**Hand-over after the customer visit: stacked tube feeder**

The customer assembles electronics, runs its own odd-form insertion machines and pays for their repairs. It needs a feeder that takes relays and similar parts from stacked plastic tubes and offers them singly to the machine. We expect 200 a year. It is a middle-priced product: price counts, but so does quick repair with ordinary tools.

**Parts and tubes**
- First part: 28 x 21 x 13.5 mm, in tubes 24 wide and 16 high with 1 mm walls. A full tube weighs 0.45 kg, 0.4 kg of it parts.
- Later tubes: 480 to 600 mm long, 10 to 35 mm wide. A new part may bring change parts; a new tube length must need no tools.
- At least 15 tubes per filling; one part a second, also while tubes change.
- Empty tubes drop into a bin behind the host's rib.

**Host machine**
- Table 790 mm above a floor that may be 5 mm out, with a lengthwise slot 12 mm wide and 12 deep.
- Behind the table stands a cross rib, 12.3 to 12.7 mm thick. The table begins 100 mm ahead of the rib's rear face.
- The part's front stops 442 mm ahead of that face, its underside 118 mm above the table, within 0.5 mm lengthwise and sideways.
- Supply: 24 V DC, 4 A at most, through an 8-pin GX16 connector; air at 4 to 6 bar.
- Fitting and removal by one person, without tools.

**Limits**
- 1650 mm long, 120 mm wide (feeders stand side by side), 1350 mm high, 18 kg.
- After a stop, the stack must stay where it is.
- Parts are sensitive to static.

Our shop and its regular suppliers cover machining, sheet metal, welding, castings, plastics moulding, printing, surface treatment and circuit boards.

---

## What the stack, the lane and the clock demand

Sizes are in mm; x runs from the rear to the nose.

- **Stack.** I plan for 18 tubes: 18 x 0.45 x 9.81 = 80 N. When the stack drops by one tube, I estimate a blow of 260 N on each end. That is to be tested.
- **Row.** Pushing one tube's parts takes 0.4 x 9.81 x 0.4 = 1.6 N. The difficulty is reach, not force.
- **Clock.** A tube change will take longer than the second allowed per part, so parts must queue ahead of the pick.
- **Room.** Tubes lie behind the rib so that the empties can fall. Pick to rib (442) plus a 600 tube leaves about 600 for everything else.

## Getting parts out of a tube in 1650 mm

| Question | Option | At the brief's limits | Result |
|---|---|---|---|
| Emptying | Sloped tubes, gravity | Friction of 0.4 needs about 22°. At 25°, 15 tubes reach 908 + 217 + 254 = 1379 | Over 1350 high |
| | Rigid rod | 442 + 600 tube + 640 rod, which must reach past the tube to the belt = 1682 | Over 1650 long |
| | Close-wound spring, coiled up behind | Stores below the body | Chosen |
| Holding the stack | Jaws from both sides | 35 tube + 2 x 41 for small cylinders = 117, leaving 3 for jaws and walls | Too wide |
| | Blades from the tube's ends | All motion lies along the lane | Chosen |
| To the pick | Spring pushes all the way | Nothing advances during a tube change | Misses one a second |
| | Belt with a queue | Keeps feeding | Chosen |

## The spring pusher

The spring is 6 in diameter, of 1 mm wire. It lies in a spiral groove around the motor, rises through a bend of 50 radius and enters two telescoping tubes. These still overlap by 11 at the shortest customer tube, so the spring stays enclosed from the bend to the rear guide.

Two rollers pinch it. The arm spring gives 58 N, and its lever makes 58 x 51 / 30.3 = 97 N at the roller. In the drive roller's vee, with flanks at 20°, friction of 0.15 passes 97 x 0.15 / sin 20° = 43 N. The bend and the store take some of that; I count on 30 N at the head before slip, against 1.6 N needed.

The motor is a 1 N m stepper with a 1:1 toothed belt. On a 15 radius it gives 67 N, so at low speed the rollers slip before it stalls. At 600 rpm the head moves 600 x π x 30 / 60 = 940 mm/s.

The near roller bearing carries 97 x 24 / 13 = 179 N from the overhung pinch. An 8 x 16 x 5 ball bearing is rated above 500 N static, which also covers the toothed belt's pull.

The stroke is 700. With a 600 tube the head still ends 57 past the tail pulley's centre, so the last part lands on the belt.

## Letting down one tube

Each end has a support below and a finger above, on guided air cylinders of 10 stroke. The fingers enter the second tube, the supports draw back, and the empty tube falls. The supports return, and the fingers then release the stack.

- **Support.** Its tongue is 26 wide, so it lies under both walls of the 24 tube. It reaches 7 under the tube, 6 of it flat, even when all 2 of end play lies at that end. With the blow at its tip, the weakest section, the 5 thick neck where a 3.4 screw hole leaves 4.6 of its 8 width, sees at most 260 x 9 / (4.6 x 5² / 6) = 122 MPa. With a notch factor of 3 at the hole that swings by 183 about its mean, against some 400 that hardened tool steel endures. A bronze sill in the upright takes the vertical load.
- **Finger.** Its lip enters by only 2, then a shoulder seats on the tube's end. Pulling out under 17 tubes takes about 38 x (0.3 + 0.3) = 23 N. A 12 bore returns with 33 N at 4 bar.
- **Support cylinder.** A 16 bore draws back with 69 N at 4 bar. I estimate the need at 35 N.

The rear guide slides on two rails and locks with one thumb screw. Four cheeks set the tube's width, each with its own.

## Queue and pick point

From the tube's floor a part steps down 0.4, 0.3 and 0.3 over support and bridge to the belt, so it meets no raised edge. The belt runs at π x 25 x 150 / 60 = 196 mm/s and closes a 28 gap in 0.14 s.

A tube change takes 700 / 940 = 0.74 s for the spring and about 0.8 s for the blades, plus valve delays. The next part then needs up to (1418 - 922) / 196 = 2.5 s along the belt. Between the middle sensor and the pick lie (1418 - 1200) / 28 = 7.8, so 7 whole parts, or 7 s of work.

The gearmotor gives 0.3 / 0.0125 = 24 N at the belt; a stopped queue drags with under 2 N. The pick stop's nest leaves 0.3 on each side of the part.

## Body and host mount

Two 3 mm side plates, 135 deep, form the body. They are split at x = 875, where rails cross the joint. Taking all 240 N of feeder and stack at mid-span, the moment is 240 x 1.04 / 4 = 62 N m. Rails 80 apart carry that as 780 N, or 390 N a side.

A 12 wide key aligns the nose. One dowel places the key and the other stands in a slot, so hole spacing cannot jam it.

A hand lever turns an eccentric of 7 and pulls a hook against the rib by 2. A rigid hook would be loose on one rib and jam on another, so disc springs lie between: 890 N/mm x 1 of preload = 890 N. On a 12.5 rib I count on about 1000 N once play and flex are taken up; that is to be tested. The lever stops 5° past dead centre. A leg with a levelling foot carries the rear. The foot's stud has 35 of thread; two knurled nuts and the bracket between them take 10 + 3 + 10, which leaves 6 either way. Under half the load, 120 N, the lower nut needs about 0.35 N m, or 22 N at its rim of 32, so it turns by hand.

## Making 200 a year

No dies or moulds: at this volume flat blanks, bar and short milling jobs suit better.

| Pieces | Material | Process | What it asks of the shape |
|---|---|---|---|
| Side plates, cheeks | 6061, 3 mm | Laser, drill | Flat; countersinks from one side |
| Housing, deck, box | 5052 | Laser, bend | Inner radius equal to thickness, open corners |
| Upper and lower rails, bed spacer | 6061 bar | Saw, drill | Stock sections |
| Uprights, guide bases, belt bed | 6061 | Mill | Rounded pockets; bed nickel-plated |
| Fingers | 42CrMo4 | Mill | Plain profile, 20 wide |
| Supports | Tool steel O1 | Mill, harden | Rounded inner corners |
| Sills, cam | Phosphor bronze | Saw; mill | Replaceable wear faces |
| End stops, pick stop | Stainless steel | Laser and mill; mill | Bevelled window; relieved nest corners |
| Spring store and bend | Acetal | Mill | Open grooves under clear acrylic lids |
| Pusher head | Static-dissipative acetal | Turn | Cones at both ends |
| Drive roller; pressure roller | C45; 6061 hub with TPU tyre | Turn | Tyre bonded on |
| Key; hook, pin and lever | C45; 42CrMo4 | Saw and mill; mill, turn | Tapered lead-ins |
| Leg; foot bracket | 6063 profile; S235 | Saw; bend | Slotted for height |

Bought: motors, stepper driver, cylinders, valves, sensors, touchscreen, belts, bearings and spring stock.

## Hoses, wires and a safe stop

The front guide's hoses run along the near lower rail and the forward wires along the far one, clear of falling tubes up to 35 wide. Loops at the rear guide allow its 120 of setting travel.

A stop cuts both motors and vents the cylinders through a dump valve, but switches no blade valve. Friction then holds the blades where they are. Each of the five valves and the belt motor has a plug with a pole count of its own, so none fits another socket on the control board. If the four blade valves shared one plug type, swapped leads could draw a support back in a finger's turn and drop up to 80 N of tubes; labels are not enough.

The earth strap pushes onto a 6.3 tab below the host plug. It is to come with the feeder but isn't in the model yet; its other end stays on the host.

## Assembly and repair

1. Far side plates, rails and control board.
2. Pusher drive, built on its own plate. The roller goes into its near bearing with the inner ring backed; the spacer and far bearing follow, so no press force crosses the balls.
3. Both guides, then the host mount.
4. Belt cassette, built on the bench with its endless belt.
5. Valves, near side, covers and leg.

With the cassette out and its track rails, end plate and tail pulley off, the conveyor belt slips off sideways. To change the pusher's toothed belt, the drive roller's pulley comes out through a plugged 35 hole. End stops come out with two screws.

## Check against the brief

| Target | Verdict |
|---|---|
| 1650 x 120 x 1350 | Met: 1471 over foot and nose, 105.5 over screw heads, 1200 high |
| 18 kg | Met: estimated at about 16.2 kg |
| 15 tubes | Met: 18, as 908 + 18 x 16 = 1196 stays under the uprights' 1200 |
| Tubes 480 to 600 long, 10 to 35 wide | Met but for one test: the guides' travel covers them (120 lengthwise, 12.5 at each cheek) and length needs no tools. With the first part's 24 - 21 = 3 of walls and play, a 35 tube holds parts 35 - 3 = 32 wide. They run between rails 32 + 2.4 = 34.4 apart, and the uprights' windows and the belt bed's groove are 35 wide to pass them. The far track rail meets the middle sensor's post once it is set out by 2, which suits parts up to 21 + 2 x 2 = 25 wide; wider parts therefore bring rails with a foot up to 5.5 shorter among their change parts. Tubes over 28 wide rest on the 26 wide supports by their floors only: to be tested |
| One part a second | Met by calculation: 0.74 + 0.8 + 2.5 = 4.04 s plus valve delays, against 7 s of queue |
| Pick within 0.5 | Sideways 0.3 plus slot play; both directions to be tested |
| Pick height 118, distance 442 | Met, nominal: 908 - 790 = 118 and 1418 - 976 = 442 |
| 4 A, 4 to 6 bar | Met: 2.6 A through an 8-pin GX16; blade forces worked at 4 bar, support friction to be tested |
| Rib and slot | Rib met: the jaws go from 14 open to 12 shut; grip to be tested. The key is 12 x 10 for the slot of 12 x 12; its fit needs the slot's tolerance from the customer |
| Fitting and removal by one person, without tools | Tools: met, as the clamp, the earth strap's push-on tab and the foot's knurled nuts all work by hand. A strap under a nut, or levelling by the bracket's slots, would need tools. Whether one person can place 16.2 kg by the single handle isn't shown: the centre of mass is to be worked out, then the lift tried |
| Floor 5 out | Met: the foot's nuts give 6 either way |
| Stack stays after a stop | To be tested, above all in mid-change |
| Static | Antistatic belt on an earthed bed. The pusher head is of static-dissipative acetal, as plain acetal is an insulator; its path to earth through the spring is to be tested |
| Empties fall behind the rib | Met: the tubes end at 883, 93 behind the rib's rear face, over an open bottom. The forward leads turn aside just past the control board and clear a tube 600 long and 35 wide by 2.7; turning 20 later, the belt motor's lead would stand about 1 in its way |
| Middle price | Not costed |
| Quick repair, ordinary tools | Hex keys undo the screws. Pressed bearings need a press, unless spares come with them fitted; repair times are still to be taken |

Trade-offs I accept, the last point excepted:
- Against a jam far down a tube, the spring bows before the rollers slip. There is no encoder, so the pusher then homes again.
- Parts too flat for a 9 high bore need a thinner spring with its own roller and guide tubes.
- End plugs must leave more than 2 free for the finger.
- The sill takes the stack's weight, but the tilt, up to 260 x 9 = 2.3 N m, still reaches the support cylinder's guides. That is open: it must be held against the maker's moment rating, and a stronger guide fitted if it exceeds that.

design.py (build123d, millimetres) builds the pieces and their assembly, and ends with product, the parts list, where each made piece names the folder of its shop programs. Its other words: bodies: what moves as one, the first standing still; joins: how the copies of a body hold; joints: a tree, each at 0 in the pose drawn; stops: copies that meet at the end of a range; loops: pins that close a linkage; couples: gears, screws, belts and cables; springs: their two ends; cables: drawn only; order: each copy with the way it comes from, and how far; show: about six seconds of the product at work; stands: false if it is held, hung or bolted down; mounted: what a wall, door or bench holds; along: threaded on before the wire is fixed; part_of: the larger machine; carries: the load of its use; yearly: how many are made in a year; spec: the ratings, loads, sizes and flows of such a product; drives: what moves each axis; tools: tool points with their payload. Part 1 of 4:

FILE: design.py
"""Stacked tube feeder: a spring pushes parts out of the lowest tube onto a belt, which carries them to the pick stop."""
import functools
import math
from collections import defaultdict, namedtuple
from contextlib import contextmanager

from build123d import *


# ---- Body
LENGTH, HALF, HEIGHT = 1450, 50, 1200
BOTTOM, TOP = 790, 925
PLATE_T = 3
INNER = HALF - PLATE_T
SEAM_X, SEAM_GAP = 875, 0.6
WALL_X, WALL_T = 28, 10
LOW_ROW_Z, WALL_ROW_Z = 796, 905
RAIL_W = 10  # drawn bar, h11
RAIL_Y = INNER - RAIL_W / 2
UPPER_RAIL_X, UPPER_RAIL_Z, UPPER_RAIL_H = (196, 957), 886, 14
LOWER_RAIL_X, LOWER_RAIL_Z, LOWER_RAIL_H = (322, 955), 806, 10
LAP_SCREWS_X = (904, 926, 948)  # the lower rails cross the seam and lie on the base plate
RAIL_SCREWS_X = (334, 612, 859)
FAR_RAIL_SCREWS_X = (220, 892, 945)
TIES_X = (406, 803)
SPLICE_X, SPLICE_TOP, SPLICE_BOLT_X, SPLICE_SCREW = (867, 891), 930, 873, (884, 903)
BASE_X, BASE_T = (896, 1439), 12
BASE_TOP = BOTTOM + BASE_T
LOWER_RAIL_TOP = BASE_TOP + LOWER_RAIL_H
BASE_SCREWS_X = (912, 1150, 1403)
END_T, END_TOP, END_SCREW_Z, END_BOLT_Y = 10, 911, 836, 25
END_X = BASE_X[1] + END_T / 2
END_FACE = BASE_X[1] + END_T
CAP_X, CAP_TOP, CAP_BOLT_Y = (1429, 1453), 924, 41
SIGHT_HOLES = [(x, 905) for x in (1078, 1112)]

# ---- Top housing and lower box
COVER_T, CORNER_GAP = 1.5, 0.5
HOUSING_L, HOUSING_TOP = 136, 968
SCREEN_X, SCREEN_L, SCREEN_W = 84, 86, 58
BUTTON_X, BUTTON_Y = 19, 22
DECK_Z, DECK_T, DECK_SCREW_Y = 927, 2, 26
DECK_BAR = (93, 922)
HOUSING_SCREW_Z, HOUSING_REAR_SCREWS_Y, HOUSING_FAR_SCREWS_X = 939, (-34, 34), (25, 120)
BOX_X, BOX_BOTTOM = (57, 242), 636
BOX_BACK_T = 2
BOX_SCREW_Y, BOX_SCREWS_Z = 36, (656, 694, 732)
BOX_HANGERS = [(x, 797) for x in (110, 165, 220)]

# ---- Leg
LEG_X, LEG, LEG_Z = 32, 40, (210, 777)
LEG_PLATE_L, LEG_PLATE_T, LEG_BOLT_Y = 48, 15, 28
BRACKET_Z, BRACKET_T, BRACKET_BOLTS_Z = (52, 232), 3, (169, 219)
SLOT_NUT_Z, SLOT_NUT_L = 160, 120
FOOT_NUT_D, FOOT_NUT_H = 32, 10

# ---- Magazine. A guide's sizes run along x from its upright's inner face, positive toward the tubes
REAR_GUIDE_X, FRONT_GUIDE_X = 336, 883
TUBE_LENGTHS, TUBE_WIDTHS, TUBE_W, END_PLAY = (480, 600), (10, 35), 24, 2
LENGTH_RANGE = [FRONT_GUIDE_X - REAR_GUIDE_X - END_PLAY - n for n in TUBE_LENGTHS[::-1]]
WIDTH_RANGE = [(w - TUBE_W) / 2 for w in TUBE_WIDTHS]
# Tooled for parts of 28 x 21 x 13.5 in tubes of 24 x 16. End stops, fingers, pusher head, bridge, cover spacers and pick stop are changed with the part, past 25 wide the track rails too
# The spring of 6 enters bores from 9 high; flatter parts take a thinner spring with its own roller and guide tubes, and tubes under 14 a lower shelf
TUBE_H, TUBE_WALL, PART_W, SIDE_PLAY = 16, 1, 21, 0.3
STACK_WEIGHT, STACK_BLOW = 80, 260  # newtons: 18 full tubes, and what each support takes as they drop by one tube
TRACK_Z, TRACK_W, TRACK_H = 908, 23.4, 15
STEP_DOWN = 0.3  # a part goes down from the tube's floor to the support's stem, then by this to the bridge and again to the belt
TUBE_Z = TRACK_Z
# A finger's shoulder seats on the end of the second tube's roof, so its lip enters by LIP_L only: less than the tube's end plug leaves free
LIP_L, LIP_T, LIP_GAP, SHOULDER_H = 2, 2, 0.5, 1.2
LIP_TOP = TUBE_Z + 2 * TUBE_H - TUBE_WALL - LIP_GAP
BLADE_Z = (LIP_TOP - LIP_T, LIP_TOP + SHOULDER_H)
UPRIGHT_T, UPRIGHT_W = 12, 70
UPRIGHT_BACK = -UPRIGHT_T
SADDLE_X, SADDLE_Z, SADDLE_CHANNEL = (-74, UPRIGHT_BACK), (871, 903), 53
SADDLE_BOLTS = [(y, z) for y in (-30.5, 30.5) for z in (877, 898)]
SADDLE_LOCK_X, SADDLE_LOCK_Y, SADDLE_FIX_X = -66, 41, -22
KNOB_Z, STRAP_PITCH, EDGE_HOLE_PITCH = 1088, 127, 36
STRAPS_Z = (KNOB_Z - STRAP_PITCH / 2, KNOB_Z + STRAP_PITCH / 2)
STRAP, STRAP_X, STRAP_ARM_T, STRAP_SCREWS_X = 10, (-20, 29), 5, (8, 22)
CHEEK_T, CHEEK_W, CHEEK_BOTTOM = 3, 32, 900
CHEEK_NOTCH, CHEEK_RELIEF = (14, 942), (4, 998)  # they pass finger and support, and the end stop as it is changed
STRAP_Y = TUBE_W / 2 + CHEEK_T + STRAP / 2
CROSS_ROD_D, BUSH_D, BUSH_L = 6, 7, 17
STRAP_BORE_Y = (STRAP_Y + STRAP / 2 - BUSH_L, STRAP_Y + STRAP / 2)
BAR_T, BAR_W, LOCK_T, LOCK_H, LOCK_SCREW_PITCH = 8, 12, 6, 107, 92
END_STOP_T, END_STOP_W, END_STOP_Z, END_STOP_HEAD_Z = 3, 37, (909, 997), 977
END_STOP_SCREWS = [(y, 992) for y in (-6, 6)]
LEDGE, WINDOW_BEVEL, WINDOW_BEVEL_ANGLE = 0.8, 0.6, 30
FINGER_W, FINGER_FLANGE, FINGER_TIP = 20, 3, -5.5
FINGER_SEAT = END_PLAY / 2 + LIP_L - FINGER_TIP  # the stroke at which it meets the tube
STEM_W, TONGUE_W, TONGUE_X, SUPPORT_FLANGE = 8, 26, (-1.5, 9), 5
FINGER_SLOT, STEM_SLOT = FINGER_W + 1, STEM_W + 1
SILL_W, SILL_Z, SILL_SCREW_Y = 28, (889, 901), 9
AirSlide = namedtuple("AirSlide", "bore x w h plate_x guide_d guide_y ports_x bolts bolt_l blade_screws reed grams")
STROKE, PISTON_ROD, PISTON_L, BLADE_ROOT = 10, 6, 8, -23
FINGER_CYLINDER = AirSlide(bore=12, x=(-64, -32), w=28, h=18, plate_x=(-29, BLADE_ROOT), guide_d=4, guide_y=9.5, ports_x=(-56, -40),
                           bolts=[(-59, y) for y in (-9.5, 9.5)], bolt_l=20, blade_screws=[(-5, 0), (5, 0)], reed=(-64, 16, 6), grams=(36, 20))
SUPPORT_CYLINDER = AirSlide(bore=16, x=(-68, -32), w=34, h=22, plate_x=(-31, BLADE_ROOT), guide_d=5, guide_y=12.5, ports_x=(-58, -42),
                            bolts=[(x, y) for x in (-64, -36) for y in (-6.5, 6.5)], bolt_l=25, blade_screws=[(0, -5), (0, 5)], reed=(-54, 12.5, 13), grams=(55, 42))
FINGER_Z = 947
SUPPORT_Z = SADDLE_Z[0] - SUPPORT_CYLINDER.h / 2
SHELF_T, SHELF_BOLT_Y = 8, 28
SHELF_Z = FINGER_Z - (FINGER_CYLINDER.h + SHELF_T) / 2
NOZZLE_X, NOZZLE_Z, TOOLING_W = (-26, UPRIGHT_BACK), (SILL_Z[0], 921), 32
HOME_SWITCH_X, SWITCH_HOLES = -18, (8, 15)

# ---- Handle and tube sensors
HANDLE_X, HANDLE_SPAN, HANDLE_H, HANDLE_D, HANDLE_R = 741, 120, 34, 8, 12
SIDE_BLOCK_Y = (32, INNER - PLATE_T)
HANDLE_Y, HANDLE_BLOCK_H = 38, 16
HANDLE_BLOCK_SCREWS = [(HANDLE_X + k * 40, TOP - HANDLE_BLOCK_H / 2) for k in (-1, 0, 1)]
SENSOR_BLOCK_X, SENSOR_BLOCK_Z = (812, 852), (899, 944)
SENSOR_BLOCK_SCREWS = [(822, 905), (844, 905)]
LOW_SENSOR, HIGH_SENSOR_X, HIGH_SENSOR_PITCH = (820, 914), 832, 28

# ---- Pusher drive
PUSH_Z, PUSH_STROKE, SPRING_D, GROOVE = 914, 700, 6, 8
RISER_X, BEND_R = 70, 50
BEND_CENTRE = (RISER_X + BEND_R, PUSH_Z - BEND_R)
SPIRAL_Z, SPIRAL_RADII, THROAT_Z, STORE_RIM = 717, (70, 65, 60, 55), 808, 7.5
CHANNEL_Y, LID_T, STORE_TOP, BEND_BOTTOM = (-GROOVE / 2, 8.5), 3, 816, 853
DRIVE_Y = (CHANNEL_Y[1], 14.5)
STEPPER, NEMA23_SQUARE, NEMA23_PILOT = (143, 715), 47.14, 38.1  # NEMA 23 face
ROLLER_D, ROLLER_W, VEE_HALF, VEE_ROOT_D = 30, 12, 20, 25  # the spring touches the vee's flanks on ROLLER_D
RIM_D, TYRE_GROOVE = 32, 6.4  # the tyre cradles the spring in a round groove
PULLEY_TEETH, PULLEY_PITCH, PULLEY_OD, PULLEY_L, PULLEY_Y = 20, 3, 18.3, 18.5, 26.5  # HTD 3M
PULLEY_MID, PULLEY_SCREW = 6.5, 15.5
PUSHER_BELT, CONVEYOR_BELT = 360, 210
DRIVE_ROLLER_X = RISER_X - (ROLLER_D + SPRING_D * math.sin(math.radians(VEE_HALF))) / 2
PRESS_ROLLER_X = RISER_X + (ROLLER_D + SPRING_D) / 2
ROLLER_Z = STEPPER[1] + math.sqrt(((PUSHER_BELT - PULLEY_TEETH * PULLEY_PITCH) / 2) ** 2 - (STEPPER[0] - DRIVE_ROLLER_X) ** 2)
DRIVE_ROLLER, PRESS_ROLLER = (DRIVE_ROLLER_X, ROLLER_Z), (PRESS_ROLLER_X, ROLLER_Z)
ARM_PIVOT, ARM_W, ARM_Y, ARM_SPRING_Z = (PRESS_ROLLER_X, 866), 14, (14.6, 24.4), 815
ARM_LIFT, ARM_FOLLOW = 1.2, 2  # the roller goes off the spring, and after it as the tyre gives and wears
ARM_SPRING_WIRE, ARM_SPRING_D, ARM_SPRING_FITTED, ARM_SPRING_FREE = 1.2, 8, 18, 24
BLOCK_X, BLOCK_Z, BLOCK_SCREWS = (36, 72), (809, 857), [(44, 818), (65, 851)]
POSTS = [(60, 900), (46, 866), (128, 868), (128, 834)]
STORE_SCREWS = [(STEPPER[0] + 40 * i, STEPPER[1] + 40 * k) for i, k in ((1, 0), (0, 1), (-1, 0), (0, -1))]
LIMIT_Z = 803
LIMIT_SCREWS = [(RISER_X + d, LIMIT_Z) for d in SWITCH_HOLES]
BEND_SCREWS = [(80, 858), (92, 884), (110, 898)]
HOLDER_X, HOLDER_Y, HOLDER_Z, HOLDER_SCREWS = (120.2, 136), -7, (886, 924), [(128, 891), (128, 902)]
OUTER_TUBE, INNER_TUBE = (10, 0.9, 133), (8, 0.8, 147)  # diameter, wall, length
HEAD_D, HEAD_L, HEAD_SHANK, HEAD_CONE, HEAD_NOSE = 9, 10, 12, 4, 2.5
SHAFT_D, BEARING_D, BEARING_W, FLAT = 8, 16, 5, 0.5  # bearing 688
SEAT_PRESS, AXLE_D, JOURNAL_D = 0.01, SHAFT_D - 0.01, SHAFT_D + 0.005  # N7, g6 and k5
DOWEL_PRESS, SERVICE_HOLE = 0.015, 35
CLIP_GROOVE, CLIP_T = 6, 0.7  # DIN 6799

# ---- Conveyor
BELT_W, BELT_T, DRUM_D, DRUM_W, CROWN = 32, 1, 25, 34, 0.2
DRUM_Z = TRACK_Z - BELT_T - DRUM_D / 2
TAIL, HEAD = (922, DRUM_Z), (1420, DRUM_Z)
TAIL_CHEEK_X, TAIL_CHEEK_BOTTOM, FORK_ROOT_X, JACK_SCREW_L = (917, 967), 886, 932, 16
GEARMOTOR_DROP = 60
GEARMOTOR = (HEAD[0] - math.sqrt(((CONVEYOR_BELT - PULLEY_TEETH * PULLEY_PITCH) / 2) ** 2 - GEARMOTOR_DROP ** 2), DRUM_Z - GEARMOTOR_DROP)
GEARMOTOR_PCD, GEARMOTOR_BOLTS, GEARMOTOR_BOSS = 31, (0, 120, 240), 12
GEARMOTOR_SHIFT = (-1.5, 4)  # toward the head pulley: from a taut belt to one that rolls off
BED_X, BED_Z = (941, 1405), (SADDLE_Z[1], 909)
BED_SPACER = (1162, 894)
HEAD_CHEEK_Y, HEAD_CHEEK_BOLTS_Z = (18, 26), (886, 902)
HEAD_CHEEK_MID, AXLE_L = sum(HEAD_CHEEK_Y) / 2, 2 * HEAD_CHEEK_Y[1]
BED_REAR_SCREW, BED_TAIL_SCREWS_X, BED_FRONT_SCREWS_X = (948, 31), (947, 961), (1378, 1396)
TRACK_X, TRACK_T, TRACK_SCREW_Y, TRACK_SCREWS_X = (897, 1402), 2, 25.5, (970, 1100, 1230)
TRACK_FOOT_X, TRACK_COVER_X, TRACK_COVER_SCREW_X = 955, (1320, 1380), 1350
PICK_X, PICK_SCREW_Y, PICK_SCREW_Z = 1418, 16, 917
FIBRE_POST_X, FIBRE_POST_T, FIBRE_Z, FIBRE_POST_SCREWS_Z = 1200, 8, 938, (904, 916)
TIP_FIBRE = (1435, -33)

# ---- Host mount. The feeder is let down onto the host: the key enters the slot of its table, which begins ahead of the shut lever, and its cross rib enters between jaw pin and hook
KEY_X, KEY_W, KEY_H, KEY_LEAD_IN = (1051, 1437), 12, 10, 2
KEY_SCREWS_X, KEY_DOWELS_X = (1060, *BASE_SCREWS_X[1:]), (1074, 1420)
DOWEL_SLOT_W, DOWEL_SLOT_RUN = 5.04, 2  # the rear dowel places the key; the front one stands in a slot and only lines it up
CLAMP, LEVER_Y, LEVER_SWING, LEVER_D, BALL_D, BALL_Z = (1000, 825), -30, 50, 8, 20, 751
CAM_D, CAM_THROW, PAST_CENTRE, CLAMP_W = 26, 7, 5, 16  # the lever shuts toward the nose, away from the rib
CAM_PHASE = math.radians(90 + PAST_CENTRE - LEVER_SWING)
CAM_CENTRE = (CLAMP[0] - CAM_THROW * math.sin(CAM_PHASE), CLAMP[1] + CAM_THROW * math.cos(CAM_PHASE))
CLAMP_TRAVEL = CAM_THROW * (1 - math.sin(CAM_PHASE))
CAM_PIN, CAM_PIN_RISE = (3, 16), 2
# The cam pushes the hook through disc springs of 890 N/mm, preloaded by 1: ribs of 12.3 to 12.9 are gripped with 850 to 1300 N, one of 12.5 with 1000
DISC_D, DISC_BORE, DISCS_FREE, DISCS_FITTED = 14, 7.2, 15.2, 14.2
PLUNGER_Z, PLUNGER_HEAD, PLUNGER_D, YOKE_WALL = 826, 4, 7, 8
PLUNGER_X = CAM_CENTRE[0] - CAM_D / 2 - 0.05
YOKE_X = (PLUNGER_X - PLUNGER_HEAD - DISCS_FITTED, PLUNGER_X + CAM_D + 0.1)
CLAMP_HOUSING_X, CLAMP_HOUSING_W, CLAMP_TUNNEL_TOP, CLAMP_HOUSING_TOP = (955, 1021), 40, 844, 849
CLAMP_SCREWS = [(x, y) for x in (961, 1015) for y in (-14, 14)]
HOOK_X, HOOK_BOTTOM, JAW_X, JAW_D, JAW_H, JAW_TAPER = (990, 1004), 776, 969.5, 13, 18, (2.5, 4)
JAW_SHANK = 10
HUB_D, HUB_Y = 18, (-39, -CLAMP_HOUSING_W / 2 - 0.6)

# ---- Electrics and air
BOARD_T = 1.6
CONTROL_BOARD, CONTROL_SIZE, CONTROL_STANDOFF = (204, 836), (132, 66), 10
IO_BOARD_X, IO_SIZE, IO_STANDOFF = 70, (62, 86), 8
# Sockets, JST XH: poles, place on the board. Each valve and the belt motor has a pole count of its own, so their leads swap with no other
CONTROL_PLUGS = {"link": (12, -41, 27), "home": (3, -18, 27), "rear reed": (3, -6.5, 27), "low tube": (3, 5, 27), "high tube": (3, 16.5, 27),
                 "front reed": (3, 28, 27), "mid fibre": (3, 39.5, 27), "tip fibre": (3, 51, 27), "driver": (6, -44, -27), "limit": (3, -26, -27),
                 "rear finger": (7, -50, -12), "rear support": (8, -27, -12), "front finger": (2, -12, -27), "front support": (9, 7, -27), "air": (4, 30, -27),
                 "belt": (5, 45, -27), "rear support reed": (3, 57, -15), "front support reed": (3, 57, 11)}
IO_PLUGS = {"link": (12, 21, -12), "host": (8, 21, 20), "screen": (4, -21, 0), "start": (2, -21, -22), "stop": (2, -21, 22)}
PLUG_H, SIDE_PLUG_L = 10, 11
DRIVER, DRIVER_SCREW_PITCH = (205, 700), 78
HOST_PLUG, WALL_WEB = (25, 884), 4  # GX16
EARTH_STUD, BED_EARTH = (32, 858), (1115, 23)
MANIFOLD, MANIFOLD_SCREW_PITCH, VALVES_X, DUMP_VALVE_X = (-20, 835), 30, (44, 55, 66, 77), 88
AMPLIFIER_X, AMPLIFIERS_Z, CLIP_RAIL_SCREWS_Z = 1232, (830, 841), (817, 854)

ALU, SHEET_ALU, STAINLESS, ACETAL = "aluminium 6061-T6", "aluminium 5052-H32", "stainless steel 304", "acetal (POM)"
HARD_ALU, ALLOY_STEEL, BRONZE = "aluminium 7075-T6", "alloy steel 42CrMo4", "phosphor bronze"
GREY, BLUE = "#b9bbb7 paint", "#232b5c paint"
X, Y, Z = Vector(1, 0, 0), Vector(0, 1, 0), Vector(0, 0, 1)
CUT = Mode.SUBTRACT

# ======================================================================== features
Bore = namedtuple("Bore", "kind size at way depth through head")
PIECES, HOLES, UNDRILLED, BUILDING = {}, defaultdict(list), {}, []


def piece(name, origin=(0, 0, 0), **entry):
    """Enters a piece in the parts list. Its features are sized from the unit's datum; origin is its own zero there."""
    def enter(build):
        @functools.cache
        def make():
            BUILDING.append(make)
            part = about(build(), origin)
            BUILDING.pop()
            return part
        make.name, make.origin = name, Vector(origin)
        PIECES[name] = entry if "bought" in entry else {"folder": name.lower().replace(" ", "_"), "material": ALU, "finish": "aluminium", **entry}
        return make
    return enter


def about(shape, origin):
    with BuildPart() as part:
        add(shape.moved(Location(-Vector(origin))))
    return part.part


def span(middle, size):
    return middle - size / 2, middle + size / 2


def mid(ends):
    return sum(ends) / 2


def polar(centre, radius, angle):
    return centre[0] + radius * math.cos(math.radians(angle)), centre[1] + radius * math.sin(math.radians(angle))


def at_x(x, points):
    return [Vector(x, y, z) for y, z in points]


def at_y(y, points):
    return [Vector(x, y, z) for x, z in points]


def at_z(z, points):
    return [Vector(x, y, z) for x, y in points]


def pair(x, y):
    return [(x, -y), (x, y)]


def mirrored(half):
    """The corners of one side, and back along their images across the first axis."""
    return [*half, *((c[0], -c[1], *c[2:]) for c in half[::-1])]


def outline(*corners):
    """A polygon; a third number rounds that corner."""
    with BuildSketch(mode=Mode.PRIVATE) as sketch:
        points = [c[:2] for c in corners]
        clockwise = sum(a[0] * b[1] - a[1] * b[0] for a, b in zip(points, points[1:] + points[:1])) < 0
        Polygon(*(points[::-1] if clockwise else points), align=None)
        for u, v, radius in (c for c in corners if len(c) == 3 and c[2]):
            fillet(sketch.vertices().sort_by_distance((u, v, 0))[0], radius)
    return sketch.sketch


def rect(u, v, radius=0):
    return outline((u[0], v[0], radius), (u[1], v[0], radius), (u[1], v[1], radius), (u[0], v[1], radius))


def circle(d, *centres):
    with BuildSketch(mode=Mode.PRIVATE) as sketch:
        with Locations(*(centres or [(0, 0)])):
            Circle(d / 2)
    return sketch.sketch


def hexagon(across_flats):
    with BuildSketch(mode=Mode.PRIVATE) as sketch:
        RegularPolygon(across_flats / 2, 6, major_radius=False)
    return sketch.sketch


def slot(a, b, width):
    with BuildSketch(mode=Mode.PRIVATE) as sketch:
        with Locations((Vector(a) + Vector(b)) / 2):
            SlotCenterToCenter(math.dist(a, b), width, rotation=math.degrees(math.atan2(b[1] - a[1], b[0] - a[0])))
    return sketch.sketch


def pad(axis, sketch, ends, mode=Mode.ADD):
    """Extrudes a sketch between two stations of an axis. Sketches along X are (y, z), along Y (x, z), along Z (x, y)."""
    plane = Plane.YZ if axis is X else Plane.XZ if axis is Y else Plane.XY
    extrude(Pos(axis * min(ends)) * (plane * sketch), abs(ends[1] - ends[0]), dir=axis, mode=mode)


def block(x, y, z, mode=Mode.ADD):
    pad(Z, rect(x, y), z, mode)


def turned(profile, mode=Mode.ADD):
    """Revolves a run of (diameter, z) about Z."""
    points = [(0, profile[0][1]), *((d / 2, z) for d, z in profile if d), (0, profile[-1][1])]
    revolve(Plane.XZ * outline(*points), Axis.Z, mode=mode)


def stepped(start, *steps, edge=0.5):
    """The profile of a shaft from (diameter, up to z) steps, chamfered at both ends."""
    profile = []
    for d, z in steps:
        profile += [(d, start), (d, z)]
        start = z
    (d0, z0), (d1, z1) = profile[0], profile[-1]
    return [(d0 - 2 * edge, z0), (d0, z0 + edge), *profile[1:-1], (d1, z1 - edge), (d1 - 2 * edge, z1)]


def ring(outer, inner, ends, mode=Mode.ADD):
    revolve(Plane.XZ * rect((inner / 2, outer / 2), ends), Axis.Z, mode=mode)


def fold(axis, corner, inward, t, ends):
    """A square bend of sheet t, inner radius t, along an axis. corner is where the outer faces would meet."""
    centre = (corner[0] + 2 * t * inward[0], corner[1] + 2 * t * inward[1])
    with BuildSketch(mode=Mode.PRIVATE) as section:
        with Locations(centre):
            Circle(2 * t)
            Circle(t, mode=CUT)
        with Locations((Vector(centre) + Vector(corner)) / 2):
            Rectangle(2 * t, 2 * t, mode=Mode.INTERSECT)
    pad(axis, section.sketch, ends)


def swept(path, outer, inner=0):
    with BuildSketch(Plane(path @ 0, z_dir=path % 0), mode=Mode.PRIVATE) as section:
        Circle(outer / 2)
        if inner:
            Circle(inner / 2, mode=CUT)
    sweep(section.sketch, path)


PITCH = {3: 0.5, 4: 0.7, 5: 0.8, 6: 1, 8: 1.25, 12: 1.75}
CLEARANCE = {3: 3.4, 4: 4.5, 5: 5.5, 6: 6.6, 8: 9}
COUNTERBORE = {3: 6.5, 4: 8, 5: 10, 8: 15}
SUNK, SUNK_RATIO, LEAD_IN = "sunk", 2.24, 0.3  # ISO 10642 heads


def bore_profile(hole):
    """(diameter, depth) down a hole."""
    d = hole.size
    if hole.head == SUNK:
        top = SUNK_RATIO * int(d)
        mouth = [(top, 0), (d, (top - d) / 2)]
    elif hole.head:
        mouth = [(COUNTERBORE[8 if d == 9 else int(d)], z) for z in (0, hole.head)] + [(d, hole.head)]
    else:
        mouth = [(d + 2 * LEAD_IN, 0), (d, LEAD_IN)] if hole.kind in ("ream", "seat") else [(d, 0)]
    profile = [*mouth, (d, hole.depth)]
    if hole.kind == "tap" and not hole.through:
        core, deep = d - PITCH[d], hole.depth + 2.5 * PITCH[d]
        profile += [(core, hole.depth), (core, deep), (0, deep + 0.3 * core)]
    elif hole.kind == "drill" and not hole.through:
        profile.append((0, hole.depth + 0.3 * d))
    return profile


def bores(kind, size, points, way, depth, through=True, head=None):
    make = BUILDING[-1]
    if make.name not in UNDRILLED:
        UNDRILLED[make.name] = Compound(solids()).moved(Location(-make.origin))
    holes = [Bore(kind, size, Vector(p) - make.origin, way, depth, through, head) for p in points]
    HOLES[make.name] += holes
    with BuildPart(mode=Mode.PRIVATE) as cutter:
        turned(bore_profile(holes[0]))
    add([Plane(p, z_dir=way) * cutter.part for p in points], mode=CUT)


def tapped(m, points, way, depth, through=False):
    bores("tap", m, points, way, depth, through)


def cleared(m, points, way, depth, head=None):
    """Clearance holes; head is SUNK, or the depth of a counterbore."""
    bores("drill", CLEARANCE[m], points, way, depth, head=head)


def drilled(d, points, way, depth, head=None):
    bores("drill", d, points, way, depth, head=head)


def reamed(d, points, way, depth):
    bores("ream", d, points, way, depth)


def bearing_seat(point, way):
    bores("seat", BEARING_D - SEAT_PRESS, [point], way, BEARING_W, through=False)


def thread(d, start, end, male=True, pitch=None):
    return {"male": male, "d": d, "pitch": pitch or PITCH[d], "from": list(start), "to": list(end)}


# ======================================================================== frame
MAIN_SCREWS = [(WALL_X, LOW_ROW_Z), (WALL_X, WALL_ROW_Z), *((x, z) for x in RAIL_SCREWS_X for z in (LOWER_RAIL_Z, UPPER_RAIL_Z))]
NOSE_SCREWS = [SPLICE_SCREW, BED_SPACER, (END_X, END_SCREW_Z), *((x, LOW_ROW_Z) for x in BASE_SCREWS_X)]
FAR_RAIL_SCREWS = [(x, UPPER_RAIL_Z) for x in FAR_RAIL_SCREWS_X]
PLATE_HOLE = 4.8  # M4, coarse series


def board_holes(size, centre=(0, 0)):
    return [(u, v) for u in span(centre[0], size[0] - 8) for v in span(centre[1], size[1] - 8)]


def main_plate(side):
    faces = (side * INNER, side * HALF)
    seam = SEAM_X - SEAM_GAP / 2
    pad(Y, outline((0, BOTTOM, 3), (seam, BOTTOM), (seam, TOP), (0, TOP)), faces)
    pad(Y, slot(DECK_BAR, (DECK_BAR[0], TOP + 5), CLEARANCE[5]), faces, CUT)


def nose_plate(side):
    seam = SEAM_X + SEAM_GAP / 2
    pad(Y, outline((seam, BOTTOM), (LENGTH, BOTTOM, 8), (LENGTH, TOP, 2), (seam, TOP)), (side * INNER, side * HALF))


@piece("Near main plate", (0, -HALF, BOTTOM), finish=GREY)
def make_near_main_plate():
    with BuildPart() as part:
        main_plate(-1)
        drilled(PLATE_HOLE, at_y(-HALF, MAIN_SCREWS), Y, PLATE_T, SUNK)
    return part.part


@piece("Far main plate", (0, HALF, BOTTOM), finish=GREY)
def make_far_main_plate():
    with BuildPart() as part:
        main_plate(1)
        drilled(PLATE_HOLE, at_y(HALF, MAIN_SCREWS + FAR_RAIL_SCREWS[:1] + POSTS + BOX_HANGERS + HANDLE_BLOCK_SCREWS + SENSOR_BLOCK_SCREWS), -Y, PLATE_T, SUNK)
        drilled(4.2, at_y(HALF, board_holes(CONTROL_SIZE, CONTROL_BOARD)), -Y, PLATE_T)  # clinch standoffs
        drilled(SERVICE_HOLE, at_y(HALF, [DRIVE_ROLLER]), -Y, PLATE_T)  # the pulley comes out here to change its belt
    return part.part


@piece("Near nose plate", (SEAM_X, -HALF, BOTTOM), finish=GREY)
def make_near_nose_plate():
    with BuildPart() as part:
        nose_plate(-1)
        drilled(PLATE_HOLE, at_y(-HALF, NOSE_SCREWS), Y, PLATE_T, SUNK)
        drilled(3, at_y(-HALF, SIGHT_HOLES), Y, PLATE_T)
    return part.part


@piece("Far nose plate", (SEAM_X, HALF, BOTTOM), finish=GREY)
def make_far_nose_plate():
    with BuildPart() as part:
        nose_plate(1)
        drilled(PLATE_HOLE, at_y(HALF, NOSE_SCREWS + FAR_RAIL_SCREWS[1:]), -Y, PLATE_T, SUNK)
        cleared(3, at_y(HALF, [(FIBRE_POST_X, z) for z in FIBRE_POST_SCREWS_Z]), -Y, PLATE_T, SUNK)
        tapped(3, at_y(HALF, [(AMPLIFIER_X, z) for z in CLIP_RAIL_SCREWS_Z]), -Y, PLATE_T, True)
    return part.part


@piece("Rear wall", (WALL_X, 0, BOTTOM))
def make_rear_wall():
    back, front = span(WALL_X, WALL_T)
    with BuildPart() as part:
        block((back, front), (-INNER, INNER), (BOTTOM, DECK_Z))
        pad(X, rect((-39, 39), (811, 899), 7), (back, front - WALL_WEB), CUT)
        drilled(16.2, at_x(front, [HOST_PLUG]), -X, WALL_WEB)  # GX16 panel hole
        drilled(14, at_x(front, [MANIFOLD]), -X, WALL_WEB)
        tapped(4, at_x(front, [EARTH_STUD]), -X, WALL_WEB, True)
        cleared(3, at_x(front, [(MANIFOLD[0], z) for z in span(MANIFOLD[1], MANIFOLD_SCREW_PITCH)]), -X, WALL_WEB)
        for side in (-1, 1):
            tapped(4, at_y(side * INNER, MAIN_SCREWS[:2]), Y * -side, 8.5)
        tapped(5, at_z(BOTTOM, pair(WALL_X, LEG_BOLT_Y)), Z, 12)
        tapped(4, at_z(DECK_Z, pair(WALL_X, DECK_SCREW_Y)), -Z, 9.5)
    return part.part


TRAVEL_STOPS_X = (REAR_GUIDE_X + SADDLE_X[0] + LENGTH_RANGE[0] - 3.5, REAR_GUIDE_X + SADDLE_X[1] + LENGTH_RANGE[1] + 3.5)
RAIL_BOTTOM, RAIL_TOP = span(UPPER_RAIL_Z, UPPER_RAIL_H)


@piece("Upper rail", (UPPER_RAIL_X[0], RAIL_Y, UPPER_RAIL_Z))
def make_upper_rail():
    with BuildPart() as part:
        block(UPPER_RAIL_X, span(RAIL_Y, RAIL_W), (RAIL_BOTTOM, RAIL_TOP))
        tapped(4, at_y(INNER, [(x, UPPER_RAIL_Z) for x in RAIL_SCREWS_X + FAR_RAIL_SCREWS_X]), -Y, RAIL_W, True)
        tapped(4, at_z(RAIL_TOP, [(x, RAIL_Y) for x in (*TRAVEL_STOPS_X, SPLICE_BOLT_X, FRONT_GUIDE_X - SADDLE_FIX_X)]), -Z, UPPER_RAIL_H, True)
    return part.part


@piece("Lower rail", (LOWER_RAIL_X[0], RAIL_Y, LOWER_RAIL_Z))
def make_lower_rail():
    with BuildPart() as part:
        block(LOWER_RAIL_X, span(RAIL_Y, RAIL_W), (BASE_TOP, LOWER_RAIL_TOP))
        tapped(4, at_y(INNER, [(x, LOWER_RAIL_Z) for x in RAIL_SCREWS_X + TIES_X]), -Y, RAIL_W, True)
        tapped(4, at_z(BASE_TOP, [(x, RAIL_Y) for x in LAP_SCREWS_X]), Z, LOWER_RAIL_H, True)
    return part.part


@piece("Splice block", (SPLICE_X[0], RAIL_Y, RAIL_TOP))
def make_splice_block():
    with BuildPart() as part:
        block(SPLICE_X, span(RAIL_Y, RAIL_W), (RAIL_TOP, SPLICE_TOP))
        tapped(4, at_y(INNER, [SPLICE_SCREW]), -Y, RAIL_W, True)
        cleared(4, [(SPLICE_BOLT_X, RAIL_Y, SPLICE_TOP)], -Z, SPLICE_TOP - RAIL_TOP, 5)
    return part.part


LAP_SCREWS = {side: [(x, side * RAIL_Y) for x in LAP_SCREWS_X] for side in (-1, 1)}
DOWEL_SLOT = [(x, 0) for x in span(KEY_DOWELS_X[1], DOWEL_SLOT_RUN)]
LEVER_REACH = (CLAMP[1] - BOTTOM) * math.tan(math.radians(LEVER_SWING)) + LEVER_D / 2 / math.cos(math.radians(LEVER_SWING))


@piece("Base plate", (BASE_X[0], 0, BOTTOM))
def make_base_plate():
    with BuildPart() as part:
        block(BASE_X, (-INNER, INNER), (BOTTOM, BASE_TOP))
        for window, width in (((921, 948), 64), ((1084, 1141), 78), ((1159, 1394), 78)):
            pad(Z, rect(window, span(0, width), 7), (BOTTOM, BASE_TOP), CUT)
        pad(Z, slot((CLAMP[0] - LEVER_D / 2 + 5, LEVER_Y), (CLAMP[0] + LEVER_REACH - 5, LEVER_Y), 10), (BOTTOM, BASE_TOP), CUT)  # its ends stop the lever
        pad(Z, rect((HOOK_X[0] - 9, HOOK_X[1] + 7), span(0, CLAMP_W + 1), 3.5), (BOTTOM, BASE_TOP), CUT)
        cleared(5, at_z(BASE_TOP, [(x, 0) for x in KEY_SCREWS_X]), -Z, BASE_T)
        reamed(5, [(KEY_DOWELS_X[0], 0, BASE_TOP)], -Z, BASE_T)
        pad(Z, slot(*DOWEL_SLOT, DOWEL_SLOT_W), (BOTTOM, BASE_TOP), CUT)
        chamfer(part.edges(Select.LAST).group_by(Axis.Z)[-1], LEAD_IN)
        reamed(JAW_SHANK, [(JAW_X, 0, BOTTOM)], Z, BASE_T)
        tapped(4, at_z(BASE_TOP, CLAMP_SCREWS), -Z, BASE_T, True)
        for side in (-1, 1):
            cleared(4, at_z(BOTTOM, LAP_SCREWS[side]), Z, BASE_T, SUNK)
            tapped(4, at_y(side * INNER, [(x, LOW_ROW_Z) for x in BASE_SCREWS_X]), Y * -side, 8.5)
        tapped(4, at_z(LOW_ROW_Z, pair(BASE_X[1], END_BOLT_Y)), -X, 8.5)
    return part.part


END_BOLTS = [(side * y, z) for side in (-1, 1) for y, z in ((END_BOLT_Y, LOW_ROW_Z), *((HEAD_CHEEK_MID, z) for z in HEAD_CHEEK_BOLTS_Z))]


@piece("End plate", (END_X, 0, BOTTOM))
def make_end_plate():
    with BuildPart() as part:
        block(span(END_X, END_T), (-INNER, INNER), (BOTTOM, END_TOP))
        pad(X, rect((-32, 32), (806, 876), 7), (BASE_X[1], END_FACE - 3), CUT)
        cleared(4, at_x(END_FACE, END_BOLTS), -X, END_T, SUNK)
        for side in (-1, 1):
            tapped(4, [(END_X, side * INNER, END_SCREW_Z)], Y * -side, 8.5)
        tapped(4, at_z(END_TOP, pair(END_X, CAP_BOLT_Y)), -Z, 9)
    return part.part


@piece("Nose cap", (END_X, 0, END_TOP))
def make_nose_cap():
    with BuildPart() as part:
        pad(Z, outline((CAP_X[0], -INNER), (CAP_X[1], -INNER, 2), (CAP_X[1], INNER, 2), (CAP_X[0], INNER)), (END_TOP, CAP_TOP))
        cleared(4, at_z(CAP_TOP, pair(END_X, CAP_BOLT_Y)), -Z, CAP_TOP - END_TOP, 4.5)
        tapped(4, at_z(CAP_TOP, [TIP_FIBRE]), -Z, CAP_TOP - END_TOP, True)
        cleared(4, at_z(PICK_SCREW_Z, pair(CAP_X[1], PICK_SCREW_Y)), -X, CAP_X[1] - CAP_X[0], 5)
    return part.part


# ======================================================================== housing and box
@piece("Deck bar", (DECK_BAR[0], 0, DECK_BAR[1]))
def make_deck_bar():
    size = 2 * (DECK_Z - DECK_BAR[1])
    with BuildPart() as part:
        block(span(DECK_BAR[0], size), (-INNER, INNER), span(DECK_BAR[1], size))
        tapped(4, at_z(DECK_Z, pair(DECK_BAR[0], DECK_SCREW_Y)), -Z, size, True)
        for side in (-1, 1):
            tapped(5, at_y(side * INNER, [DECK_BAR]), Y * -side, 10.5)
    return part.part


HOUSING_REAR_SCREWS = [(y, HOUSING_SCREW_Z) for y in HOUSING_REAR_SCREWS_Y]
HOUSING_FAR_SCREWS = [(x, HOUSING_SCREW_Z) for x in HOUSING_FAR_SCREWS_X]
DECK_SCREWS = pair(WALL_X, DECK_SCREW_Y) + pair(DECK_BAR[0], DECK_SCREW_Y)


@piece("Deck", (0, 0, DECK_Z), material=SHEET_ALU)
def make_deck():
    t, rear, far, front, rim = DECK_T, COVER_T, HALF - COVER_T, HOUSING_L - 3, HOUSING_SCREW_Z + 6
    floor_x, floor_y, sheet = (rear + 2 * t, front), (-INNER, far - 2 * t), (DECK_Z, DECK_Z + t)
    with BuildPart() as part:
        block(floor_x, floor_y, sheet)
        fold(Y, (rear, DECK_Z), (1, 1), t, (-INNER, floor_y[1] - t))
        block((rear, rear + t), (-INNER, floor_y[1] - t), (DECK_Z + 2 * t, rim))
        fold(X, (far, DECK_Z), (-1, 1), t, (floor_x[0] + t, front))
        block((floor_x[0] + t, front), (far - t, far), (DECK_Z + 2 * t, rim))
        pad(Z, rect((107, 128), (-26, 34), 5), sheet, CUT)  # cable way
        cleared(4, at_z(DECK_Z, DECK_SCREWS), Z, t)
        drilled(4.2, at_z(DECK_Z, board_holes(IO_SIZE, (IO_BOARD_X, 0))), Z, t)
        drilled(4.2, at_x(rear, HOUSING_REAR_SCREWS), X, t)  # clinch nuts M3
        drilled(4.2, at_y(far, HOUSING_FAR_SCREWS), -Y, t)
    return part.part


@piece("Housing", (0, 0, HOUSING_TOP), material=SHEET_ALU, finish=GREY)
def make_housing():
    t, rim = COVER_T, TOP + 0.6
    roof_x, roof_y, walls = (2 * t, HOUSING_L - 2 * t), span(0, 2 * HALF - 4 * t), (rim, HOUSING_TOP - 2 * t)
    with BuildPart() as part:
        block(roof_x, roof_y, (HOUSING_TOP - t, HOUSING_TOP))
        for side in (-1, 1):
            fold(X, (side * HALF, HOUSING_TOP), (-side, -1), t, (roof_x[0] + 0.5, roof_x[1] - 0.5))
            block((0, HOUSING_L), (side * HALF, side * (HALF - t)), walls)
            pad(Y, circle(11, DECK_BAR), (side * HALF, side * (HALF - t)), CUT)
        for x, inward in ((0, 1), (HOUSING_L, -1)):
            fold(Y, (x, HOUSING_TOP), (inward, -1), t, (roof_y[0] + 0.5, roof_y[1] - 0.5))
            block((x, x + inward * t), span(0, 2 * (HALF - t - CORNER_GAP)), walls)
        for notch in ((-16, 14), (28, 40)):
            block((HOUSING_L - t, HOUSING_L), notch, (rim, rim + 6), CUT)
        block(span(SCREEN_X, SCREEN_L + 0.4), span(0, SCREEN_W + 0.4), (HOUSING_TOP - t, HOUSING_TOP), CUT)
        drilled(16.2, at_z(HOUSING_TOP, pair(BUTTON_X, BUTTON_Y)), -Z, t)
        cleared(3, at_x(0, HOUSING_REAR_SCREWS), X, t)
        cleared(3, at_y(HALF, HOUSING_FAR_SCREWS), -Y, t)
    return part.part


BOX_SCREWS = [(BOX_SCREW_Y, z) for z in BOX_SCREWS_Z]
STEPPER_BOLTS = [(x, z) for x in span(STEPPER[0], NEMA23_SQUARE) for z in span(STEPPER[1], NEMA23_SQUARE)]
DRIVER_SCREWS = [(DRIVER[0], z) for z in span(DRIVER[1], DRIVER_SCREW_PITCH)]


@piece("Box cover", (BOX_X[0], -HALF, BOX_BOTTOM), material=SHEET_ALU, finish=GREY)
def make_box_cover():
    t, top = COVER_T, BOTTOM - 0.5
    face_x, face_z, walls = (BOX_X[0] + 2 * t, BOX_X[1] - 2 * t), (BOX_BOTTOM + 2 * t, top), (2 * t - HALF, HALF)
    with BuildPart() as part:
        block(face_x, (-HALF, t - HALF), face_z)
        for x, inward in zip(BOX_X, (1, -1)):
            fold(Z, (x, -HALF), (inward, 1), t, (face_z[0] + 0.5, top))
            block((x, x + inward * t), walls, (BOX_BOTTOM, top))
        fold(X, (-HALF, BOX_BOTTOM), (1, 1), t, (face_x[0] + 0.5, face_x[1] - 0.5))
        block((BOX_X[0] + t + CORNER_GAP, BOX_X[1] - t - CORNER_GAP), walls, (BOX_BOTTOM, BOX_BOTTOM + t))
        for x, inward in zip(BOX_X, (1, -1)):
            cleared(3, at_x(x, BOX_SCREWS), X * inward, t)
    return part.part


@piece("Box back", (BOX_X[0], INNER, BOX_BOTTOM), material=SHEET_ALU, finish=GREY)
def make_box_back():
    t, sides, low = BOX_BACK_T, (BOX_X[0] + COVER_T, BOX_X[1] - COVER_T), BOX_BOTTOM + 2
    with BuildPart() as part:
        block((sides[0] + 2 * t, sides[1] - 2 * t), (INNER - t, INNER), (low, BOTTOM - 2))
        block((sides[0] + 4 * t, sides[1] - 4 * t), (INNER - t, INNER), (BOTTOM - 2, BOTTOM + 14))
        for x, inward in zip(sides, (1, -1)):
            fold(Z, (x, INNER), (inward, -1), t, (low, BOTTOM - 2))
            block((x, x + inward * t), (BOX_SCREW_Y - 6, INNER - 2 * t), (low, BOTTOM - 2))
        for z in (652, 660, 668, 760, 768, 776):  # vents for motor and driver
            pad(Y, slot((142, z), (170, z), 3), (INNER - t, INNER), CUT)
        drilled(5.4, at_y(INNER, BOX_HANGERS), -Y, t)  # clinch nuts M4
        cleared(3, at_y(INNER, DRIVER_SCREWS), -Y, t)
        drilled(8, at_y(INNER, STEPPER_BOLTS), -Y, t)  # a key reaches the motor's screws to tension the belt
        for x, inward in zip(sides, (1, -1)):
            drilled(4.2, at_x(x, BOX_SCREWS), X * inward, t)  # clinch nuts M3
    return part.part


# ======================================================================== leg
@piece("Leg plate", (LEG_X, 0, BOTTOM), finish="grey anodised aluminium")
def make_leg_plate():
    with BuildPart() as part:
        block(span(LEG_X, LEG_PLATE_L), (-HALF, HALF), (BOTTOM - LEG_PLATE_T, BOTTOM))
        block(span(LEG_X, LEG_PLATE_L), span(0, LEG + 0.3), (BOTTOM - LEG_PLATE_T, LEG_Z[1]), CUT)  # keys the leg
        cleared(8, [(LEG_X, 0, BOTTOM)], -Z, BOTTOM - LEG_Z[1], 8.5)
        cleared(5, at_z(BOTTOM - LEG_PLATE_T, pair(WALL_X, LEG_BOLT_Y)), Z, LEG_PLATE_T, 5.5)
    return part.part


@piece("Leg", (0, 0, LEG_Z[0]), material="aluminium 6063-T6", finish="grey anodised aluminium")
def make_leg():
    half_slot = [(4.1, 21), (4.1, 18), (10.5, 18, 0.5), (10.5, 12, 1), (4.5, 6, 1)]  # slot 8 of the 40 series
    t_slot = outline(*half_slot, *((-c[0], *c[1:]) for c in half_slot[::-1]))
    with BuildPart() as part:
        with BuildSketch(Plane.XY.offset(LEG_Z[0])):
            RectangleRounded(LEG, LEG, 3)
            with PolarLocations(0, 4):
                add(t_slot, mode=CUT)
            with GridLocations(30.5, 30.5, 2, 2):
                RectangleRounded(5.5, 5.5, 1.2, mode=CUT)
            Circle(6.8 / 2, mode=CUT)
        extrude(amount=LEG_Z[1] - LEG_Z[0])
        tapped(8, [(0, 0, LEG_Z[1])], -Z, 20, True)
    return part.part


BRACKET_W = LEG + 2 * BRACKET_T


@piece("Foot bracket", (LEG_X, 0, BRACKET_Z[0]), material="mild steel S235", finish="zinc steel")
def make_foot_bracket():
    t, (low, high), (near, far) = BRACKET_T, BRACKET_Z, span(0, LEG)
    with BuildPart() as part:
        block(span(LEG_X, BRACKET_W - 4 * t), (near, far), (low, low + t))
        for x, inward in zip(span(LEG_X, BRACKET_W), (1, -1)):
            fold(Y, (x, low), (inward, 1), t, (near, far))
            pad(X, outline((near, low + 2 * t), (far, low + 2 * t), (far, high, 6), (near, high, 6)), (x, x + inward * t))
            for z in BRACKET_BOLTS_Z:
                pad(X, slot((0, z - 8), (0, z + 6), CLEARANCE[6]), (x, x + inward * t), CUT)
        drilled(12.5, [(LEG_X, 0, low)], Z, t)
    return part.part

# ======================================================================== handle and sensor mounts
@piece("Handle", material=STAINLESS, finish="stainless steel")
def make_handle():
    (left, right), high = span(0, HANDLE_SPAN), HANDLE_H - HANDLE_D / 2
    with BuildPart() as part:
        with BuildLine(Plane.XZ) as centre:
            FilletPolyline((left, 0), (left, high), (right, high), (right, 0), radius=HANDLE_R)
        swept(Wire(centre.line.edges()), HANDLE_D)
        tapped(5, [(left, 0, 0), (right, 0, 0)], Z, 10.5)
    return part.part


HANDLE_FEET = [(x, HANDLE_Y) for x in span(HANDLE_X, HANDLE_SPAN)]


@piece("Handle block", (HANDLE_X, HANDLE_Y, TOP))
def make_handle_block():
    with BuildPart() as part:
        block(span(HANDLE_X, HANDLE_SPAN + 16), SIDE_BLOCK_Y, (TOP - HANDLE_BLOCK_H, TOP))
        tapped(4, at_y(SIDE_BLOCK_Y[1], HANDLE_BLOCK_SCREWS), -Y, 12, True)
        cleared(5, at_z(TOP, HANDLE_FEET), -Z, HANDLE_BLOCK_H)
    return part.part


@piece("Sensor plate", (SENSOR_BLOCK_X[0], INNER, TOP), finish=GREY)
def make_sensor_plate():
    with BuildPart() as part:
        pad(Y, outline((673, 897), (862, 897), (862, 975, 12), (792, 975, 5), (792, TOP, 2), (673, TOP)), (SIDE_BLOCK_Y[1], INNER))
        cleared(4, at_y(INNER, HANDLE_BLOCK_SCREWS + SENSOR_BLOCK_SCREWS), -Y, PLATE_T)
    return part.part


LOW_SENSOR_SCREWS = [(x, LOW_SENSOR[1]) for x in span(LOW_SENSOR[0], 7)]
HIGH_SENSOR_SCREWS = [(x, HANDLE_Y) for x in span(HIGH_SENSOR_X, HIGH_SENSOR_PITCH)]


@piece("Sensor block", (SENSOR_BLOCK_X[0], SIDE_BLOCK_Y[0], SENSOR_BLOCK_Z[0]))
def make_sensor_block():
    with BuildPart() as part:
        block(SENSOR_BLOCK_X, SIDE_BLOCK_Y, SENSOR_BLOCK_Z)
        tapped(4, at_y(SIDE_BLOCK_Y[0], SENSOR_BLOCK_SCREWS), Y, 12, True)
        tapped(3, at_y(SIDE_BLOCK_Y[0], LOW_SENSOR_SCREWS), Y, 12, True)
        tapped(3, at_z(SENSOR_BLOCK_Z[1], HIGH_SENSOR_SCREWS), -Z, 8)
    return part.part


@piece("Fibre post", (FIBRE_POST_X, 0, FIBRE_Z))
def make_fibre_post():
    faces, (low, high) = span(FIBRE_POST_X, FIBRE_POST_T), FIBRE_POST_SCREWS_Z
    with BuildPart() as part:
        pad(X, outline((39, 886), (INNER, 886), (INNER, 926, 4), (6, 943, 4), (-5, 943, 3), (-5, 932, 3), (16, 929, 4), (39, 920, 4)), faces)
        tapped(4, [(faces[0], 0, FIBRE_Z)], X, FIBRE_POST_T, True)
        tapped(3, at_y(INNER, [(FIBRE_POST_X, z) for z in (2 * low - high, low, high)]), -Y, 8.2, True)  # one hole up, it clears parts 30 high
    return part.part


# ======================================================================== guides and escapements
SILL_SCREWS = [(side * SILL_SCREW_Y, mid(SILL_Z)) for side in (-1, 1)]
LOCK_SCREWS = [(0, z) for z in span(KNOB_Z, LOCK_SCREW_PITCH)]


@piece("Upright", (0, 0, SADDLE_Z[0]))
def make_upright():
    faces = (UPRIGHT_BACK, 0)
    with BuildPart() as part:
        near, far = span(0, UPRIGHT_W)
        pad(X, outline((near, SADDLE_Z[0]), (far, SADDLE_Z[0]), (far, HEIGHT, 4), (near, HEIGHT, 4)), faces)
        block(faces, span(0, STEM_SLOT), (SADDLE_Z[0], SILL_Z[1]), CUT)  # way for the support
        pad(X, rect(span(0, 35), (SILL_Z[1] - 1.5, 943), 3), faces, CUT)  # passes parts to 32 x 30
        pad(X, rect(span(0, FINGER_SLOT), (TUBE_Z, 987), 3), faces, CUT)  # way for finger and shelf
        pad(X, rect(span(0, END_STOP_W + 0.4), (SILL_Z[0], END_STOP_Z[1] + 0.2), 3), (-END_STOP_T, 0), CUT)  # the sill stands on its lower end
        pad(X, rect((-20, 20), span(KNOB_Z, 78), 7), (UPRIGHT_BACK, -3), CUT)
        for side in (-1, 1):
            pad(X, slot((side * SHELF_BOLT_Y, 926), (side * SHELF_BOLT_Y, 992), 4.6), faces, CUT)
            travel = [side * (y + move) for y, move in zip(STRAP_BORE_Y, WIDTH_RANGE)]
            for z in STRAPS_Z:  # the windows' ends stop the straps
                pad(X, rect(travel, span(z, STRAP + 6.4), 3), faces, CUT)
        cleared(4, at_x(0, SADDLE_BOLTS), -X, UPRIGHT_T)
        cleared(4, at_z(DRUM_Z, pair(0, HEAD_CHEEK_MID)), -X, UPRIGHT_T)  # a key reaches the belt's jack screws
        cleared(3, at_x(-END_STOP_T, SILL_SCREWS), -X, UPRIGHT_T - END_STOP_T)
        tapped(3, at_x(-END_STOP_T, END_STOP_SCREWS), -X, UPRIGHT_T - END_STOP_T, True)
        tapped(4, at_x(0, LOCK_SCREWS), -X, UPRIGHT_T, True)
        reamed(CROSS_ROD_D - DOWEL_PRESS, at_y(near, [(mid(faces), z) for z in STRAPS_Z]), Y, UPRIGHT_W)
        for side in (-1, 1):
            tapped(4, at_y(side * far, [(mid(faces), KNOB_Z + k * EDGE_HOLE_PITCH) for k in (-1, 0, 1)]), Y * -side, 8)
    return part.part


@piece("Guide base", (SADDLE_X[1], 0, SADDLE_Z[0]))
def make_guide_base():
    (low, high), edge = SADDLE_Z, INNER - 0.5
    with BuildPart() as part:
        block(SADDLE_X, (-edge, edge), SADDLE_Z)
        block(SADDLE_X, span(0, SADDLE_CHANNEL), (low + 6, high), CUT)  # channel for belt or nozzle
        pad(Z, slot((-21, 0), (0, 0), 13), SADDLE_Z, CUT)  # way for the support
        for side in (-1, 1):
            block(SADDLE_X, (side * (INNER - RAIL_W - 0.15), side * edge), (RAIL_BOTTOM - 0.2, RAIL_TOP), CUT)
        tapped(3, at_z(low, SUPPORT_CYLINDER.bolts), Z, 6, True)
        tapped(5, at_z(high, pair(SADDLE_LOCK_X, SADDLE_LOCK_Y)), -Z, high - RAIL_TOP, True)
        cleared(4, at_z(high, pair(SADDLE_FIX_X, RAIL_Y)), -Z, high - RAIL_TOP)
        tapped(3, at_z(high, pair(FRONT_GUIDE_X - BED_REAR_SCREW[0], BED_REAR_SCREW[1])), -Z, 7)
        tapped(4, at_x(SADDLE_X[1], SADDLE_BOLTS), -X, 9.5)
    return part.part


@piece("Cheek", (0, TUBE_W / 2, CHEEK_BOTTOM))
def make_cheek():
    outer, (notch_x, notch_z), (relief_x, relief_z) = TUBE_W / 2 + CHEEK_T, CHEEK_NOTCH, CHEEK_RELIEF
    with BuildPart() as part:
        pad(Y, outline((notch_x, CHEEK_BOTTOM, 2), (CHEEK_W, CHEEK_BOTTOM, 2), (CHEEK_W, HEIGHT - 14, 5), (13, HEIGHT - 1, 25), (0.5, HEIGHT - 1),
                       (0.5, relief_z), (relief_x, relief_z, 1), (relief_x, notch_z, 1), (notch_x, notch_z, 2)), (TUBE_W / 2, outer))
        drilled(3, at_y(outer, [(CHEEK_W - 4.5, 966 - 6 * k) for k in range(10)]), -Y, CHEEK_T)
        tapped(3, at_y(outer, [(x, z) for x in STRAP_SCREWS_X for z in STRAPS_Z]), -Y, CHEEK_T, True)
    return part.part


@piece("Strap", (UPRIGHT_BACK / 2, STRAP_Y, 0))
def make_strap():
    (back, tip), (inner, outer), boss_x, boss_y = STRAP_X, span(STRAP_Y, STRAP), (UPRIGHT_BACK + STRAP) / 2, STRAP_BORE_Y[0]
    with BuildPart() as part:
        pad(Z, outline((back, boss_y), (boss_x, boss_y), (boss_x, inner, 1.6), (tip, inner), (tip, inner + STRAP_ARM_T, 1), (1, inner + STRAP_ARM_T, 3.5), (1, outer), (back, outer)), span(0, STRAP))
        pad(Y, slot((STRAP_SCREWS_X[0] - 1, 0), (STRAP_SCREWS_X[1] + 2, 0), CLEARANCE[3]), (inner, outer), CUT)
        reamed(BUSH_D, [(UPRIGHT_BACK / 2, outer, 0)], -Y, BUSH_L)
        tapped(3, [(back, STRAP_Y, 0)], X, 6.5)
    return part.part


BAR_BACK = STRAP_X[0] - BAR_T


@piece("Back bar", (STRAP_X[0], STRAP_Y, KNOB_Z), material=HARD_ALU)
def make_back_bar():
    low, high = span(KNOB_Z, STRAP_PITCH + STRAP)
    with BuildPart() as part:
        pad(Y, outline((STRAP_X[0], low), (STRAP_X[0], high), (BAR_BACK, high, 1.5), (BAR_BACK, low, 1.5)), span(STRAP_Y, BAR_W))
        cleared(3, at_x(BAR_BACK, [(STRAP_Y, z) for z in STRAPS_Z]), X, BAR_T, 3.5)
        tapped(5, [(BAR_BACK, STRAP_Y, KNOB_Z)], X, BAR_T, True)
    return part.part


@piece("Lock plate", (UPRIGHT_BACK, 0, KNOB_Z), finish="black anodised aluminium")
def make_lock_plate():
    faces = (UPRIGHT_BACK - LOCK_T, UPRIGHT_BACK)
    with BuildPart() as part:
        pad(X, rect((-29, 29), span(KNOB_Z, LOCK_H), 4), faces)
        for z in span(KNOB_Z, 45):
            pad(X, rect((-21, 21), span(z, 26), 4), faces, CUT)
        cleared(4, at_x(faces[0], LOCK_SCREWS), X, LOCK_T, SUNK)
    return part.part
